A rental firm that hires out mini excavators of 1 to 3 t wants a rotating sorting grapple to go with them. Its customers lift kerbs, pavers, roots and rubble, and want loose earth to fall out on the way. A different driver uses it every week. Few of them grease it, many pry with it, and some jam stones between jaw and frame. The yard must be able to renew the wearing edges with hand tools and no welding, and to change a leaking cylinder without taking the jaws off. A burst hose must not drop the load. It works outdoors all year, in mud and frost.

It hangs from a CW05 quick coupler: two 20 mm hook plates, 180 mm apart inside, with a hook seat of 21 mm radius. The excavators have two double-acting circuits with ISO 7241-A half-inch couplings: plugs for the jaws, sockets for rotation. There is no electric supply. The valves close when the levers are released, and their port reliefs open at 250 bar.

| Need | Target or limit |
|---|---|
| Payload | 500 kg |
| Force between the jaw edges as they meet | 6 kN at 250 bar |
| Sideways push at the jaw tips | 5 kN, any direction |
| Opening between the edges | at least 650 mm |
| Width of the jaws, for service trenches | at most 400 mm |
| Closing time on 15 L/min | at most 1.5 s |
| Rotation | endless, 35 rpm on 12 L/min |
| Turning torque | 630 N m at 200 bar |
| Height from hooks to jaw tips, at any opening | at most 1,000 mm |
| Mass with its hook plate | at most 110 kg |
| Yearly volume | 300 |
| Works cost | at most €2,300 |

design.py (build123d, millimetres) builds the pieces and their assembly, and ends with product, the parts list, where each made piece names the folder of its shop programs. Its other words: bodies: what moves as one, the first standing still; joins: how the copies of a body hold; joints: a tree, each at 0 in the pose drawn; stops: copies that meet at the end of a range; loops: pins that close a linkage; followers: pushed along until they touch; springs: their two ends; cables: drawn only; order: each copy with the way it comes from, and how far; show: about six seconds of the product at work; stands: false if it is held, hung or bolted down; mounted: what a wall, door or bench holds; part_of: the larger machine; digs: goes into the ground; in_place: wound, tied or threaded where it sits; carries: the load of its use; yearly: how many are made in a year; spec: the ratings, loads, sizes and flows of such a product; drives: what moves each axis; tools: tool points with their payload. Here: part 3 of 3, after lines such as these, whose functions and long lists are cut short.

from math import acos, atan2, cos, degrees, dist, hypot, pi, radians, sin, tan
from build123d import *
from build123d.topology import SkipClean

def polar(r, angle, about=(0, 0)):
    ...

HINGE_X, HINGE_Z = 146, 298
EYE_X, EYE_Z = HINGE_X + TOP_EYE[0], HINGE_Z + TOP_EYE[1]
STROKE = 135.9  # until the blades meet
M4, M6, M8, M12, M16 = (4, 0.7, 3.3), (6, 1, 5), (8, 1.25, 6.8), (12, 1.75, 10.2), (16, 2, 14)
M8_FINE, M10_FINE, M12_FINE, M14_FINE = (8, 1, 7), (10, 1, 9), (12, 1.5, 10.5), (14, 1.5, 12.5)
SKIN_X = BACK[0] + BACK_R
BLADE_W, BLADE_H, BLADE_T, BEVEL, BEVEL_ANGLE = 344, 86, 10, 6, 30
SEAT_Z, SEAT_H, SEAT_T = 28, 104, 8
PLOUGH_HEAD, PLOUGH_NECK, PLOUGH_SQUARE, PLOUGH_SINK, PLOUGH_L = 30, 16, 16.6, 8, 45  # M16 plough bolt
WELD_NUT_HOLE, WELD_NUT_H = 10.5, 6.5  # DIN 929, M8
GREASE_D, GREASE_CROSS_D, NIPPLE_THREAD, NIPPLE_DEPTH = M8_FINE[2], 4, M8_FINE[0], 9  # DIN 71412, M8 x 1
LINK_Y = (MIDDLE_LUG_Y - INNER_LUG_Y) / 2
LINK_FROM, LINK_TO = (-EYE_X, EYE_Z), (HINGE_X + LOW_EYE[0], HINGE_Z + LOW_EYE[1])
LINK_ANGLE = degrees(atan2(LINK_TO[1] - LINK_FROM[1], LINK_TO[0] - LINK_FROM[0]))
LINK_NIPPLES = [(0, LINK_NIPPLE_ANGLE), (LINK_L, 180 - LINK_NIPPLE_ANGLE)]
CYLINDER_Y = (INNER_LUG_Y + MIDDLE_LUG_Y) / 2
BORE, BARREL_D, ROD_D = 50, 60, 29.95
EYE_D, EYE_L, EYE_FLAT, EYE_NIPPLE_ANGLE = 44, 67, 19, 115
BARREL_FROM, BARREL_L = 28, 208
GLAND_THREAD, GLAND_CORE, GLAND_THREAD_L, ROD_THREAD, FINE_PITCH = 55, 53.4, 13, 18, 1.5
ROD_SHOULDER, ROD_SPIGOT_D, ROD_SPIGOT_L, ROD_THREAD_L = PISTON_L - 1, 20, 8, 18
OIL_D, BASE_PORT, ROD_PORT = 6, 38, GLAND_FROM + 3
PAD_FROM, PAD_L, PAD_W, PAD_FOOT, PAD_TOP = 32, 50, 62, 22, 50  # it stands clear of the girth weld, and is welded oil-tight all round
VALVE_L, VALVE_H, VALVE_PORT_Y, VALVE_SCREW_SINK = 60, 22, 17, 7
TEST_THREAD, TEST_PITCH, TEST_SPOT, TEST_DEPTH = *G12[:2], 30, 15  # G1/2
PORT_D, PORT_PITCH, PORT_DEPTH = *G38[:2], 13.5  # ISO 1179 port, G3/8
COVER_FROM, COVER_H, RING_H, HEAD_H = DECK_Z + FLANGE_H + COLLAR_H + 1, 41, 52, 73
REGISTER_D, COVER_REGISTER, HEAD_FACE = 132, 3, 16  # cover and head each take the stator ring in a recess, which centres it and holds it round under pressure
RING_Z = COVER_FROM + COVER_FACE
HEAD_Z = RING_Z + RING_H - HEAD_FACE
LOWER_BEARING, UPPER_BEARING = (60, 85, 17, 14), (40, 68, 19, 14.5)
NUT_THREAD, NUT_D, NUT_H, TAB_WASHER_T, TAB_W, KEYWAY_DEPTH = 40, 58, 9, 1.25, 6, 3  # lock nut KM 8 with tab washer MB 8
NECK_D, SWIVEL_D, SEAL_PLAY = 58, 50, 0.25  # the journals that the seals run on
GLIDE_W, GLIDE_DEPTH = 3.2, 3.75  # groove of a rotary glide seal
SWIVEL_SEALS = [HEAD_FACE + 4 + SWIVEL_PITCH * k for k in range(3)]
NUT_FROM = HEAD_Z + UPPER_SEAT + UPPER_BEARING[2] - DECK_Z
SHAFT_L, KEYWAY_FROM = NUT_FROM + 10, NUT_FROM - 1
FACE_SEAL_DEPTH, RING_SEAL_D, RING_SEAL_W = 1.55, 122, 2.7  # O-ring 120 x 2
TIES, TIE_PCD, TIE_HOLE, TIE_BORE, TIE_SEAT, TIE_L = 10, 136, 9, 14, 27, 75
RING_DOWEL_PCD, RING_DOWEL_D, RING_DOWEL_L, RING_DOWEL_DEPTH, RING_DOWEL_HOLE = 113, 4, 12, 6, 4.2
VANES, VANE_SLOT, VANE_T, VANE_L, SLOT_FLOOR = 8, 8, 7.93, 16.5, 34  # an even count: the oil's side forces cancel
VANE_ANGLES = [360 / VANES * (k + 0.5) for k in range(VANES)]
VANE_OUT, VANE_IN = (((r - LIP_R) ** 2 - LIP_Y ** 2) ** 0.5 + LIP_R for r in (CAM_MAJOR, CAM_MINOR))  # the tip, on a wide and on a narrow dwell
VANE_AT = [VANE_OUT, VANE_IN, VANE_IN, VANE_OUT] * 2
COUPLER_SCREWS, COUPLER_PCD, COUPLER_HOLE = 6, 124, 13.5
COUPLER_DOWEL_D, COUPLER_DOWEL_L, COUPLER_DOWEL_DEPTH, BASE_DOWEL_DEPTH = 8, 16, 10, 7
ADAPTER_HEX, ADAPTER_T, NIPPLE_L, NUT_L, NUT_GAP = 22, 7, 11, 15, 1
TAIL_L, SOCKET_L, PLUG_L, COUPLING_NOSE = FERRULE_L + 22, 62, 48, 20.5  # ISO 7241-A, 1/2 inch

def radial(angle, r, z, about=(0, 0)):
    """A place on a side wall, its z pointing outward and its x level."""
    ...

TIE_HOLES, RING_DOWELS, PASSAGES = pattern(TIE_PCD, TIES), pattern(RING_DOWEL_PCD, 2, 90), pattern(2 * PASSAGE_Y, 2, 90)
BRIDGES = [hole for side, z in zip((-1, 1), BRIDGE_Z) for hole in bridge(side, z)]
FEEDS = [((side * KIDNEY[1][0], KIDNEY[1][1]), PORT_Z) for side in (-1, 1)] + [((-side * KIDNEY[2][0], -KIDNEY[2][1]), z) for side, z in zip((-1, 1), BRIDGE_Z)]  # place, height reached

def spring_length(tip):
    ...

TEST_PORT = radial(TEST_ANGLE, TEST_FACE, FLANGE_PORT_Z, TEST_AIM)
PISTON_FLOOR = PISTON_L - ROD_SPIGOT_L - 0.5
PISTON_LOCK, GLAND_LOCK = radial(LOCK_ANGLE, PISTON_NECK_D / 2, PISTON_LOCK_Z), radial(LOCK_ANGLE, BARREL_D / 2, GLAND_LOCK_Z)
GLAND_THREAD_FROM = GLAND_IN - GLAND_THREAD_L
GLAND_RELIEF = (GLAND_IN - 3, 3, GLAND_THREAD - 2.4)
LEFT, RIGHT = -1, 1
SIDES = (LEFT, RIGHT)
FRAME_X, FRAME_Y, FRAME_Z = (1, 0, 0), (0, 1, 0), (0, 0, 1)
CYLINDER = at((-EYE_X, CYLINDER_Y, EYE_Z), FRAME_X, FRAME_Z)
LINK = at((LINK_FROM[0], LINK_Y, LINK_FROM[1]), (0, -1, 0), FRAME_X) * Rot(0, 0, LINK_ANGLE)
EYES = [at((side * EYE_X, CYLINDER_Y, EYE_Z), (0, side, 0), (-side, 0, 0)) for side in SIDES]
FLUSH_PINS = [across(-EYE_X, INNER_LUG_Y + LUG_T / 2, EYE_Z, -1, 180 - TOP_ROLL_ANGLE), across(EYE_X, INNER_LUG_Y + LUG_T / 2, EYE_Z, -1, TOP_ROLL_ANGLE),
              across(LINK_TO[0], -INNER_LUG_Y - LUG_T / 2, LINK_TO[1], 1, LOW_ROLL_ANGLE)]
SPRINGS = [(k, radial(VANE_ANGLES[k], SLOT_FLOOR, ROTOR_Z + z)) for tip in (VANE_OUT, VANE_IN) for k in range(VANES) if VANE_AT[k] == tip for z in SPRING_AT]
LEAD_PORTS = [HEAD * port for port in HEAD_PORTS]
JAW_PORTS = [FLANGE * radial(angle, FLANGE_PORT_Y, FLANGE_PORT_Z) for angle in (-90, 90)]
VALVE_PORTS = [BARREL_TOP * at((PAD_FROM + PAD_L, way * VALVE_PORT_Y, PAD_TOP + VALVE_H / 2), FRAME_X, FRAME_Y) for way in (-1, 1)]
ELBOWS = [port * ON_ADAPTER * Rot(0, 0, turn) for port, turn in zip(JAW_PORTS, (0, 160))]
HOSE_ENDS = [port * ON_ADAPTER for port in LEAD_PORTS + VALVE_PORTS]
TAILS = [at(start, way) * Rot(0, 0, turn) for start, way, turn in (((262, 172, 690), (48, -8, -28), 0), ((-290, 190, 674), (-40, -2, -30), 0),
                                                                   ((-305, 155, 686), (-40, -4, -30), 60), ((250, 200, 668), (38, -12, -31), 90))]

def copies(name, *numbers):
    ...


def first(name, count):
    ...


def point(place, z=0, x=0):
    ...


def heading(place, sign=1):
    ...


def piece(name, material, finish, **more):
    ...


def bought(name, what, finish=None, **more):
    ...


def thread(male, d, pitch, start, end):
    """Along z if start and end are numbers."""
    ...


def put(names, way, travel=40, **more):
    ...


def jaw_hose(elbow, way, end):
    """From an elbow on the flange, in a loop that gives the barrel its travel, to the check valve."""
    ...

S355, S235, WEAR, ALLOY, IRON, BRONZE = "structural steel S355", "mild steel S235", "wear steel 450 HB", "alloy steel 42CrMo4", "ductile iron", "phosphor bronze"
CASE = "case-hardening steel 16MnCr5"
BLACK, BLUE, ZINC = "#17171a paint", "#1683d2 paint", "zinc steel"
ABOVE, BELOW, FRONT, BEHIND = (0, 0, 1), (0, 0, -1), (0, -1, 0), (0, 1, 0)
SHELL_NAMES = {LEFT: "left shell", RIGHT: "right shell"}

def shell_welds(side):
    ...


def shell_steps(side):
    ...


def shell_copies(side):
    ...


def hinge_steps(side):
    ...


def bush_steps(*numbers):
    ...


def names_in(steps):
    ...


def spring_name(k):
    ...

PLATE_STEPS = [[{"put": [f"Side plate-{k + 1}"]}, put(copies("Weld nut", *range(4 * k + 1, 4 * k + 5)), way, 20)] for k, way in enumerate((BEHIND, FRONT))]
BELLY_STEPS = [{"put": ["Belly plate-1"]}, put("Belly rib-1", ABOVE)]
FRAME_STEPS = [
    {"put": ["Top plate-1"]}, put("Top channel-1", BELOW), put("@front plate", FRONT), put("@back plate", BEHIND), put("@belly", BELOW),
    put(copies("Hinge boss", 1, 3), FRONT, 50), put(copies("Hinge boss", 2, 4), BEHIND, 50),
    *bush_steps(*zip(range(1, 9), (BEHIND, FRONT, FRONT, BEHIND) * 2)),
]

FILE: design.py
LINK_STEPS = [{"put": ["Timing link-1"]}, put(first("Link bush", 2), FRONT), *[put(f"Grease nipple-{7 + k}", heading(LINK * radial(angle, 0, 0)), 20) for k, (_, angle) in enumerate(LINK_NIPPLES)]]
ROD_STEPS = [
    {"put": ["Piston rod-1"]}, put("Cylinder eye-2", FRAME_X), *bush_steps((11, FRONT), (12, BEHIND)), put("Grease nipple-6", heading(EYES[1] * radial(EYE_NIPPLE_ANGLE, 0, 0)), 20),
    put("@gland", (-1, 0, 0), 220), {"put": ["Rod end seal-1"], "in_place": "opened"}, put("@piston", (-1, 0, 0)), put("Piston lock screw-1", heading(CYLINDER * PISTON_LOCK), 20),
]
GLAND_STEPS = [{"put": ["Gland-1"]}, *[{"put": [name], "in_place": "opened"} for name in ("Rod guide band-1", "Rod seal-1", "Wiper-1", "Gland seal-1")]]
PISTON_STEPS = [{"put": ["Piston-1"]}, *[{"put": [name], "in_place": "opened"} for name in ("Piston guide band-1", "Piston seal-1")]]
CYLINDER_STEPS = [
    {"put": ["Barrel-1"]}, put("Base cap-1", (-1, 0, 0)), put("Cylinder eye-1", (-1, 0, 0)), put("Valve pad-1", ABOVE), put("Port boss-1", ABOVE),
    put("Oil pipe-1", FRAME_X, 160), put("Boss plug-1", FRAME_X, 20),
    *bush_steps((9, BEHIND), (10, FRONT)), put("Grease nipple-5", heading(EYES[0] * radial(EYE_NIPPLE_ANGLE, 0, 0)), 20), put("@rod", FRAME_X, 220),
    put("Gland lock screw-1", heading(CYLINDER * GLAND_LOCK), 20),
    put(first("Pad seal", 2), ABOVE), put("Check valve-1", ABOVE), put(first("Valve screw", 4), ABOVE), put(copies("Port adapter", 5, 6), FRAME_X, 20), put(copies("Hose end", 5, 6), FRAME_X, 20),
]
COVER_STEPS = [{"put": ["Bottom cover-1"]}, {"put": ["Neck seal-1"], "in_place": "opened"}, put("Lower bearing cup-1", BELOW), put("Ring seal-1", ABOVE)]
VANE_STEPS = [[{"put": [f"Vane-{vane + 1}"]}, put([spring_name(n) for n, (k, _) in enumerate(SPRINGS) if k == vane], (*polar(-1, angle), 0), 30)] for vane, angle in enumerate(VANE_ANGLES)]
HEAD_STEPS = [{"put": ["Rotator head-1"]}, put("Upper bearing cup-1", ABOVE), {"put": first("Swivel seal", len(SWIVEL_SEALS)), "in_place": "opened"}, put("Ring seal-2", BELOW),
              put(first("Ring dowel", len(RING_DOWELS)), BELOW), *[put(f"Head plug-{k + 1}", heading(place), 25) for k, (place, _) in enumerate(BRIDGES)]]
SHAFT_STEPS = [{"put": ["Flanged shaft-1"]}, put(first("Shaft plug", 2), ABOVE, 20), put(first("Flange plug", 2), BELOW, 20), put("Test plug-1", heading(TEST_PORT), 20),
               put("Port adapter-7", FRONT, 20), put("Port adapter-8", BEHIND, 20)]
# The dirt seal won't pass the lower cone, so it goes on its land first. A sleeve then presses the cone home by its inner ring, with the flange flat on the press bed.
CONE_STEPS = [put("Dirt seal-1", ABOVE, 160), put("Lower bearing cone-1", ABOVE, 160)]
# The vanes go in from above, after the ring: each slot is turned to a wide dwell, where a vane that is pressed home on its springs passes 7 clear of the cam.
MOTOR_STEPS = [
    {"put": ["@cover"]}, put("Stator ring-1", ABOVE), put("Rotor-1", ABOVE, 70), *[put(f"@vane {k + 1}", ABOVE, 70) for k in range(VANES)], put("@head", ABOVE), put(first("Tie screw", TIES), BELOW, 90),
]
# The closed motor, with both cups in it, is lowered over the shaft; a split ring, laid round the collar for this step, backs the dirt seal as it enters the cover.
# The nut sets both bearings without play.
ROTATOR_STEPS = [{"put": ["@shaft"]}, put("@motor", ABOVE, 170), put("Upper bearing cone-1", ABOVE), put("Tab washer-1", ABOVE), put("Shaft nut-1", ABOVE)]
COUPLER_STEPS = [{"put": ["Coupler base-1"]}, put("Coupler rib-1", ABOVE), put(first("Hook cheek", 2), ABOVE)]
LEADS = ["Shut hose", "Open hose", "Left turn hose", "Right turn hose"]
LEAD_ENDS = list(zip(["Coupling socket-1", "Coupling socket-2", "Coupling plug-1", "Coupling plug-2"], ["Blue dust plug-1", "Red dust plug-1", "Blue dust cap-1", "Red dust cap-1"]))
# With the jaws open the cylinder's pins lie behind the side plates, so here they go in before the main pins, with the frame shifted clear and the rod drawn out.
# With the jaws shut they stand free, and cylinder and link can be changed with the shells in place.
PIN_SHIFT = 45
FRAME_COPIES, LINK_COPIES, CYLINDER_COPIES = names_in(FRAME_STEPS + BELLY_STEPS + PLATE_STEPS[0] + PLATE_STEPS[1]), names_in(LINK_STEPS), names_in(CYLINDER_STEPS + GLAND_STEPS)
ROD_COPIES = names_in(ROD_STEPS + PISTON_STEPS)

JAW_HOSES = [
    [(125, -104, 503), (172, -88, 492), (192, -50, 462), (162, -12, 434), (100, -1, 429)],
    [(110, 108, 520), (168, 108, 508), (196, 76, 466), (165, 42, 434), (100, 33, 429)],
]

product = {
    "name": "Rotating sorting grapple",
    "yearly": 300,
    "stands": False,  # it hangs from the coupler; set down open, it also stands on its blades
    "mounted": ["Hook cheek-1", "Hook cheek-2"],
    "part_of": "mini excavator",
    "digs": first("Blade", 2) + first("Blade seat", 2),
    "pieces": {
        **piece("Coupler base", S355, BLUE), **piece("Hook cheek", S355, BLUE), **piece("Coupler rib", S355, BLUE),
        **piece("Rotator head", IRON, BLACK), **piece("Stator ring", CASE, BLACK), **piece("Bottom cover", IRON, BLACK), **piece("Rotor", CASE, "steel"), **piece("Vane", "tool steel O1", "steel"),
        **piece("Flanged shaft", ALLOY, BLACK, threads=[thread(True, NUT_THREAD, FINE_PITCH, NUT_FROM + 1, SHAFT_L)]),
        **piece("Vane spring", "spring steel", "steel"), **piece("Pressed vane spring", "spring steel", "steel"),
        **piece("Top plate", S355, BLACK), **piece("Top channel", S355, BLACK), **piece("Side plate", S355, BLACK), **piece("Belly plate", WEAR, BLACK), **piece("Belly rib", WEAR, BLACK),
        **piece("Hinge boss", S355, BLACK), **piece("Side cover", S235, BLACK),
        **piece("Shell skin", WEAR, BLACK), **piece("Cross tube", S355, BLACK), **piece("Shell cheek", WEAR, BLACK), **piece("Shell rib", WEAR, BLACK),
        **piece("Blade seat", WEAR, BLACK), **piece("Blade", WEAR, BLACK), **piece("Pin stop", S355, BLACK),
        **piece("Hinge lug", S355, BLACK), **piece("Lock lug", S355, BLACK), **piece("Lever lug", S355, BLACK), **piece("Double lever", S355, BLACK), **piece("Link lug", S355, BLACK),
        **piece("Main pin", ALLOY, "blackened steel"), **piece("Base pin", ALLOY, "blackened steel"), **piece("Rod pin", ALLOY, "blackened steel"), **piece("Link pin", ALLOY, "blackened steel"),
        **piece("Pin bush", BRONZE, "bronze"), **piece("Link bush", CASE, "steel"), **piece("Spacer washer", BRONZE, "bronze"), **piece("Timing link", S355, BLACK),
        **piece("Cylinder eye", S355, BLACK), **piece("Base cap", S355, BLACK), **piece("Valve pad", S355, BLACK), **piece("Port boss", S355, BLACK), **piece("Oil pipe", S235, BLACK),
        **piece("Barrel", S355, BLACK, threads=[thread(False, GLAND_THREAD, FINE_PITCH, BARREL_L - GLAND_THREAD_L, BARREL_L)]),
        **piece("Gland", IRON, "blackened steel", threads=[thread(True, GLAND_THREAD, FINE_PITCH, GLAND_THREAD_FROM, GLAND_RELIEF[0])]),
        **piece("Piston", IRON, "cast iron", threads=[thread(False, ROD_THREAD, FINE_PITCH, 0, PISTON_FLOOR)]),
        **piece("Piston rod", S355, "chrome", threads=[thread(True, ROD_THREAD, FINE_PITCH, 0, ROD_THREAD_L)]),
        # Screws are grade 10.9, tie screws 12.9; all that have no lock nut go in with thread locker.
        # The flange screws take the top plate's whole 15, which is a nut's height. The 42CrMo4, bar or casting, comes quenched and tempered.
        **bought("Coupler screw", "ISO4762 M12x30", ZINC), **bought("Coupler washer", "ISO7089 M12", ZINC), **bought("Coupler dowel", f"ISO2338 {COUPLER_DOWEL_D}x{COUPLER_DOWEL_L}"),
        **bought("Tie screw", f"ISO4762 M8x{TIE_L}", BLACK), **bought("Ring dowel", f"ISO2338 {RING_DOWEL_D}x{RING_DOWEL_L}"),
        **{name: {"bought": f"taper pressure plug DIN 906, M{d} x {pitch}", "finish": finish, "material": "steel", "threads": [thread(True, d, pitch, 0, -length)]} for name, (d, pitch, _), length, finish in
           (("Head plug", M12_FINE, 10, BLACK), ("Shaft plug", M12_FINE, 10, "steel"), ("Flange plug", M14_FINE, 10, "steel"), ("Boss plug", M10_FINE, 8, BLACK))},
        **bought("Flange screw", "ISO4762 M16x55", ZINC), **bought("Flange washer", "ISO7089 M16", ZINC),
        **bought("Cover screw", "ISO4762 M8x20", ZINC), **bought("Cover washer", "large washer ISO 7093, size 8", ZINC, material="steel"),
        **bought("Warning sign", "engraved stainless sign 156 x 106 x 1: guide a held load with a rope or pole, never by hand", "#f2c200 paint", material="steel"),
        **bought("Weld nut", "hexagon weld nut DIN 929 M8", BLACK, material="steel", threads=[thread(False, *M8[:2], -0.9, WELD_NUT_H)]),
        **bought("Plough bolt", f"plough bolt M16 x {PLOUGH_L}, grade 10.9", BLACK, material="steel", threads=[thread(True, 16, 2, -BLADE_T, -PLOUGH_L)]),
        **bought("Blade washer", "ISO7089 M16", BLACK), **bought("Blade nut", "ISO10511 M16", BLACK),
        **bought("Pin washer", "heavy washer DIN 7349, 17 x 40 x 6", BLACK, material="steel"), **bought("Pin nut", "ISO10511 M16x1.5", BLACK), **bought("Valve screw", "ISO4762 M6x25", BLACK),
        **bought("Piston lock screw", "ISO4026 M4x10"), **bought("Gland lock screw", "ISO4026 M4x4"),
        **bought("Spring pin", "slotted spring pin ISO 8752, 5 x 45", "blackened steel", material="spring steel"),
        **bought("Grease nipple", "grease nipple DIN 71412 A, M8 x 1", ZINC, material="steel", threads=[thread(True, NIPPLE_THREAD, 1, 0, -5.5)]),
        **{f"{place} bearing {name}": {"bought": f"taper roller bearing {number}, {bore} x {d} x {width}", "finish": "steel", "material": "bearing steel 100Cr6", "grams": grams}
           for place, number, (bore, d, width, _) in (("Lower", 32912, LOWER_BEARING), ("Upper", 32008, UPPER_BEARING)) for name, grams in (("cup", 90), ("cone", 190))},
        **bought("Shaft nut", "bearing lock nut KM 8, M40 x 1.5", "steel", material="steel", threads=[thread(False, NUT_THREAD, FINE_PITCH, 0, NUT_H)]),
        **bought("Tab washer", "tab washer MB 8", "steel", material="steel"),
        **{name: {"bought": f"rotary glide seal {d} x {d + 2 * GLIDE_DEPTH} x {GLIDE_W}, PTFE ring on an NBR O-ring, 300 bar", "finish": "black rubber", "material": "rubber NBR"}
           for name, d in (("Swivel seal", SWIVEL_D), ("Neck seal", NECK_D))},
        **bought("Dirt seal", "radial shaft seal DIN 3760 A, 70 x 85 x 8, NBR", "black rubber", material="rubber NBR"),
        **{name: {"bought": f"ORING {bore}x2", "material": "rubber NBR"} for name, bore in (("Ring seal", RING_SEAL_D - 2), ("Pad seal", 8))},
        **{name: {"bought": f"ORING {bore}x2, NBR 90 Shore A", "finish": "black rubber", "material": "rubber NBR"} for name, bore in (("Gland seal", 48), ("Rod end seal", 16))},
        **bought("Rod seal", "hydraulic rod seal 30 x 38 x 5, polyurethane 93 Shore A, 400 bar", "black rubber", material="TPU"),
        **bought("Wiper", "rod wiper 30 x 36, NBR", "black rubber", material="rubber NBR"),
        **bought("Piston seal", "double-acting piston seal 50 x 40 x 4.2, polyurethane 93 Shore A, 400 bar", "black rubber", material="TPU"),
        **bought("Rod guide band", "split guide band 30 x 33 x 9.7", "white plastic", material="acetal (POM)", flexible=True),
        **bought("Piston guide band", "split guide band 50 x 47 x 9.7", "white plastic", material="acetal (POM)", flexible=True),
        **bought("Check valve", "pilot-operated check valve, flanged, G3/8, 350 bar, 30 L/min", BLACK, material="steel", grams=550,
                 threads=[thread(False, PORT_D, PORT_PITCH, *[(PAD_FROM + PAD_L - depth, way * VALVE_PORT_Y, VALVE_H / 2) for depth in (0, PORT_DEPTH)]) for way in (-1, 1)]),
        **bought("Test plug", "screw plug G1/2 with seal", BLACK, material="steel", threads=[thread(True, TEST_THREAD, TEST_PITCH, 0, -12)]),
        **bought("Port adapter", "hydraulic adapter G3/8 with seal", "blackened steel", material="steel",
                 threads=[thread(True, PORT_D, PORT_PITCH, 0, -NIPPLE_L), thread(True, PORT_D, PORT_PITCH, ADAPTER_T, ADAPTER_T + NIPPLE_L)]),
        **bought("Hose end", "crimped hose end DKR G3/8, straight", ZINC, material="steel", threads=[thread(False, PORT_D, PORT_PITCH, 0, NIPPLE_L - NUT_GAP)]),
        **bought("Hose elbow", "crimped hose end DKR G3/8, 90 degrees", "blackened steel", material="steel", threads=[thread(False, PORT_D, PORT_PITCH, 0, NIPPLE_L - NUT_GAP)]),
        **{name: {"bought": "compact two-wire hydraulic hose DN6, 350 bar, bend radius 50, cut to length", "finish": "black rubber", "material": "rubber NBR"} for name in LEADS},
        **bought("Hose tail", "crimped hose end AGR G3/8", ZINC, material="steel", threads=[thread(True, PORT_D, PORT_PITCH, TAIL_L, TAIL_L + NIPPLE_L)]),
        **bought("Coupling socket", "quick coupling socket ISO 7241-A 1/2, G3/8", ZINC, material="steel", grams=240, threads=[thread(False, PORT_D, PORT_PITCH, 0, NIPPLE_L + 2)]),
        **bought("Coupling plug", "quick coupling plug ISO 7241-A 1/2, G3/8", ZINC, material="steel", grams=90, threads=[thread(False, PORT_D, PORT_PITCH, 0, NIPPLE_L + 2)]),
        **{f"{colour} dust {kind}": {"bought": f"{colour.lower()} dust {kind} with strap, for 1/2 couplings", "finish": f"{shade} plastic", "material": "TPE"}
           for colour, shade in (("Blue", "#3d93d8"), ("Red", "#d8301e")) for kind in ("plug", "cap")},
    },
    "bodies": {
        "coupler": ["Coupler base-1"],
        "frame": FRAME_COPIES + names_in(SHAFT_STEPS) + ["Rotor-1", "Lower bearing cone-1", "Upper bearing cone-1", "Tab washer-1", "Shaft nut-1"]
        + first("Flange screw", 4) + first("Flange washer", 4) + first("Side cover", 2) + first("Warning sign", 2) + first("Cover screw", 8) + first("Cover washer", 8) + first("Hose elbow", 2)
        + [spring_name(k) for k in range(len(SPRINGS))],
        "left shell": shell_copies(LEFT) + names_in(hinge_steps(LEFT)) + ["Base pin-1", "Spring pin-1"],
        "right shell": shell_copies(RIGHT) + names_in(hinge_steps(RIGHT)) + ["Rod pin-1", "Link pin-1", "Spring pin-2", "Spring pin-3"],
        "barrel": CYLINDER_COPIES,
        "rod": ROD_COPIES,
        "link": LINK_COPIES,
        **{f"vane {k}": [f"Vane-{k}"] for k in range(1, VANES + 1)},
    },
    "joins": [
        # MAG fillet welds; their beads are left off
        *[[*pair, "weld"] for pair in shell_welds(LEFT) + shell_welds(RIGHT)],
        ["Coupler rib-1", "Coupler base-1", "weld"], *[[cheek, other, "weld"] for cheek in first("Hook cheek", 2) for other in ("Coupler base-1", "Coupler rib-1")],
        ["Top channel-1", "Top plate-1", "weld"], ["Belly rib-1", "Belly plate-1", "weld"],
        *[[plate, other, "weld"] for plate in first("Side plate", 2) for other in ("Top plate-1", "Top channel-1", "Belly plate-1")],
        *[[f"Hinge boss-{k}", f"Side plate-{2 - k % 2}", "weld"] for k in range(1, 5)],
        ["Base cap-1", "Barrel-1", "weld"], ["Cylinder eye-1", "Base cap-1", "weld"], ["Cylinder eye-2", "Piston rod-1", "weld"],
        ["Valve pad-1", "Barrel-1", "weld"], ["Port boss-1", "Barrel-1", "weld"],
        # projection welds
        *[[f"Weld nut-{k + 1}", f"Side plate-{k // 4 + 1}", "weld"] for k in range(8)],
        # the pipe is silver-brazed by torch into its two sockets
        ["Oil pipe-1", "Valve pad-1", "solder"], ["Oil pipe-1", "Port boss-1", "solder"],
        *[[f"Pin bush-{k}", f"Hinge boss-{(k + 1) // 2}" if k <= 8 else f"Cylinder eye-{(k - 7) // 2}", "press"] for k in range(1, 13)],
        *[[bush, "Timing link-1", "press"] for bush in first("Link bush", 2)],
        # the dowels are m6 in H7 holes, and the upper cone sits on j6; these are drawn at their nominal size
        *[[dowel, "Rotator head-1", "press"] for dowel in first("Coupler dowel", 2) + first("Ring dowel", len(RING_DOWELS))],
        ["Lower bearing cup-1", "Bottom cover-1", "press"], ["Upper bearing cup-1", "Rotator head-1", "press"], ["Dirt seal-1", "Bottom cover-1", "press"],
        ["Lower bearing cone-1", "Flanged shaft-1", "press"], ["Upper bearing cone-1", "Flanged shaft-1", "press"],
        # the spring pins are drawn closed, as they sit
        ["Spring pin-1", "Lock lug-1", "press"], ["Spring pin-2", "Lock lug-2", "press"], ["Spring pin-3", "Link lug-1", "press"],
        *[[f"{name}-1", f"{end}-{k + 1}", "crimp"] for k, name in enumerate(LEADS) for end in ("Hose end", "Hose tail")],
        # the dust caps are pushed on by hand
        *[[cap, coupling, "press"] for coupling, cap in LEAD_ENDS],
    ],
    "joints": [
        {"name": "rotation", "type": "hinge", "on": "coupler", "moves": "frame", "at": [0, 0, RING_Z], "axis": [0, 0, 1]},
        *[{"name": SHELL_NAMES[side], "type": "hinge", "on": "frame", "moves": SHELL_NAMES[side], "at": [side * HINGE_X, 0, HINGE_Z], "axis": [0, side, 0]} for side in SIDES],
        {"name": "base eye", "type": "hinge", "on": "left shell", "moves": "barrel", "at": [-EYE_X, CYLINDER_Y, EYE_Z], "axis": [0, 1, 0]},
        {"name": "cylinder", "type": "slide", "on": "barrel", "moves": "rod", "at": [0, CYLINDER_Y, EYE_Z], "axis": [1, 0, 0], "range": [0, STROKE]},
        {"name": "link eye", "type": "hinge", "on": "left shell", "moves": "link", "at": [-EYE_X, LINK_Y, EYE_Z], "axis": [0, 1, 0]},
        *[{"name": f"vane {k + 1}", "type": "slide", "on": "frame", "moves": f"vane {k + 1}", "at": [*polar(tip, angle), RING_Z + RING_H / 2], "axis": [*polar(1, angle), 0],
           "range": [VANE_IN - tip, VANE_OUT - tip]} for k, (angle, tip) in enumerate(zip(VANE_ANGLES, VANE_AT))],
    ],
    "loops": [
        {"between": ["rod", "right shell"], "at": [EYE_X, CYLINDER_Y, EYE_Z], "axis": [0, 1, 0]},
        {"between": ["link", "right shell"], "at": [LINK_TO[0], LINK_Y, LINK_TO[1]], "axis": [0, 1, 0]},
    ],
    "stops": [{"joint": "cylinder", "at": 0, "between": ["Piston-1", "Base cap-1"]}, {"joint": "cylinder", "at": STROKE, "between": ["Blade-1", "Blade-2"]}],
    "followers": [{"joint": f"vane {k}", "between": [f"Vane-{k}", "Stator ring-1"], "toward": 1} for k in range(1, VANES + 1)],
    "springs": [{"copy": spring_name(n), "from": ["frame", point(place)], "to": [f"vane {k + 1}", point(place, spring_length(VANE_AT[k]))]} for n, (k, place) in enumerate(SPRINGS)],
    # Rotator: 249 cm3 a turn at 80 % gives 630 N m at 200 bar and 790 at 250, and 35 rpm on 10.5 L/min, of which 1.5 leak past the ends of rotor and vanes.
    # It has no brake and no relief valve of its own: the excavator's shut valve holds it, and that valve's port reliefs, set to 250 bar, let it give way to a knock.
    "drives": [
        {"joint": "rotation", "by": ["Stator ring-1", "Rotor-1"], "rated": 630, "peak": 790, "speed": 210, "brake": False},
        {"joint": "cylinder", "by": ["Barrel-1", "Piston rod-1"], "rated": 43000, "peak": 49000, "speed": 127, "brake": True},
    ],
    "tools": [{"on": "Blade-2", "at": [HINGE_X + SKIN_X + SEAT_T + BLADE_T, 0, 0], "payload_kg": 500}],
    # There are no electrics. The excavator supplies two double-acting circuits through four quick couplings; centring its valves stops both drives.
    # Jaws, 220 bar, 250 at most, 15 to 20 L/min: inner ports of the head, two galleries, the shaft's passages, flange, jaw hoses, check valve, base end or pipe to the rod end.
    # Rotation, 200 bar, 250 at most, 12 L/min: outer ports of the head, its cross drillings, four ramps of the stator ring.
    # The four lead hoses are pieces, coiled as they are shipped, and carry their couplings; the two jaw hoses are the same hose.
    "cables": [jaw_hose(*run) for run in zip(ELBOWS, JAW_HOSES, HOSE_ENDS[4:])],
    "order": [
        *[{"group": name, "steps": steps} for name, steps in (
            ("front plate", PLATE_STEPS[0]), ("back plate", PLATE_STEPS[1]), ("belly", BELLY_STEPS), ("frame", FRAME_STEPS),
            ("left shell", shell_steps(LEFT)), ("right shell", shell_steps(RIGHT)), ("link", LINK_STEPS),
            ("gland", GLAND_STEPS), ("piston", PISTON_STEPS), ("rod", ROD_STEPS), ("cylinder", CYLINDER_STEPS),
            *[(f"vane {k + 1}", steps) for k, steps in enumerate(VANE_STEPS)],
            ("cover", COVER_STEPS), ("head", HEAD_STEPS), ("motor", MOTOR_STEPS), ("shaft", SHAFT_STEPS + CONE_STEPS), ("rotator", ROTATOR_STEPS), ("coupler", COUPLER_STEPS))],
        {"put": ["@frame"]},
        put("@left shell", (-1, 0, 0), 120),
        put("@cylinder", FRAME_X, 400),
        put("@link", (cos(radians(LINK_ANGLE)), 0, sin(radians(LINK_ANGLE))), 380),
        put("Base pin-1", BEHIND, 200, aside={name: [PIN_SHIFT, 0, 0] for name in FRAME_COPIES}),
        put("Spring pin-1", heading(FLUSH_PINS[0] * radial(0, 0, 0)), 60),
        put("@right shell", FRAME_X, 120),
        put("Rod pin-1", BEHIND, 200, aside={name: [-PIN_SHIFT, 0, 0] for name in FRAME_COPIES + shell_copies(LEFT) + CYLINDER_COPIES + LINK_COPIES + ["Base pin-1", "Spring pin-1"]}),
        put("Spring pin-2", heading(FLUSH_PINS[1] * radial(0, 0, 0)), 60),
        put("Link pin-1", FRONT, 150), put("Spring pin-3", heading(FLUSH_PINS[2] * radial(0, 0, 0)), 60),
        *hinge_steps(LEFT), *hinge_steps(RIGHT),
        put("@rotator", ABOVE), put(first("Flange washer", 4), ABOVE), put(first("Flange screw", 4), ABOVE, 70),
        put("Hose elbow-1", FRONT, 20), put("Hose elbow-2", BEHIND, 20),
        *[put(f"{name}-{k + 1}", heading(port), 20) for name in ("Port adapter", "Hose end") for k, port in enumerate(LEAD_PORTS)],
        put(first("Coupler dowel", 2), ABOVE), put("@coupler", ABOVE), put(first("Coupler washer", COUPLER_SCREWS), ABOVE), put(first("Coupler screw", COUPLER_SCREWS), ABOVE),
        *[step for k, way in enumerate((FRONT, BEHIND)) for step in
          (put(f"Side cover-{k + 1}", way), put(f"Warning sign-{k + 1}", way), *[put(copies(name, *range(4 * k + 1, 4 * k + 5)), way) for name in ("Cover washer", "Cover screw")])],
        *[step for k, (tail, (coupling, cap)) in enumerate(zip(TAILS, LEAD_ENDS)) for step in
          ({"put": [f"{LEADS[k]}-1"], "in_place": "wound"}, put(f"Hose tail-{k + 1}", heading(tail)), put(coupling, heading(tail)), {"put": [cap], "in_place": "opened"})],
    ],
    "show": [
        {"move": {"rotation": 90}, "seconds": 1.2}, {"move": {"cylinder": STROKE}, "seconds": 1.3}, {"move": {"rotation": 360}, "seconds": 2.2}, {"move": {"cylinder": 0}, "seconds": 1.3},
    ],
    "carries": [{"on": first("Blade", 2), "newtons": 5000}],
    "spec": {
        "grams": 82000,
        "mates": [["Rotator head-1", "G3/8"], ["Flanged shaft-1", "G3/8"]],
        "loads": [{"in": "Barrel-1", "bar": 250}, {"in": "Rotator head-1", "bar": 250}, {"in": "Stator ring-1", "bar": 250}],
        # 6 kN at each blade as they meet, at 250 bar
        "work": [{"drive": "cylinder", "by": "fluid", "out": SHELL_NAMES[side], "travel": 60, "newtons": 6000 * 345, "rated": 49000} for side in SIDES],
        "flows": [
            *[{"of": "hydraulic oil", "bar": 250, "in": point(LEAD_PORTS[k], ADAPTER_T), "out": point(JAW_PORTS[k], ADAPTER_T), "bore": 4} for k in (0, 1)],
            *[{"of": "hydraulic oil", "bar": 250, "in": point(port, ADAPTER_T), "out": point(CYLINDER, z, BORE / 2 - 2), "bore": 4} for port, z in zip(VALVE_PORTS, (BASE_PORT, ROD_PORT))],
            *[{"of": "hydraulic oil", "bar": 250, "in": point(LEAD_PORTS[k], ADAPTER_T), "out": [*FEEDS[k][0], HEAD_Z + HEAD_FACE + 1], "bore": 4} for k in (2, 3)],
        ],
    },
}
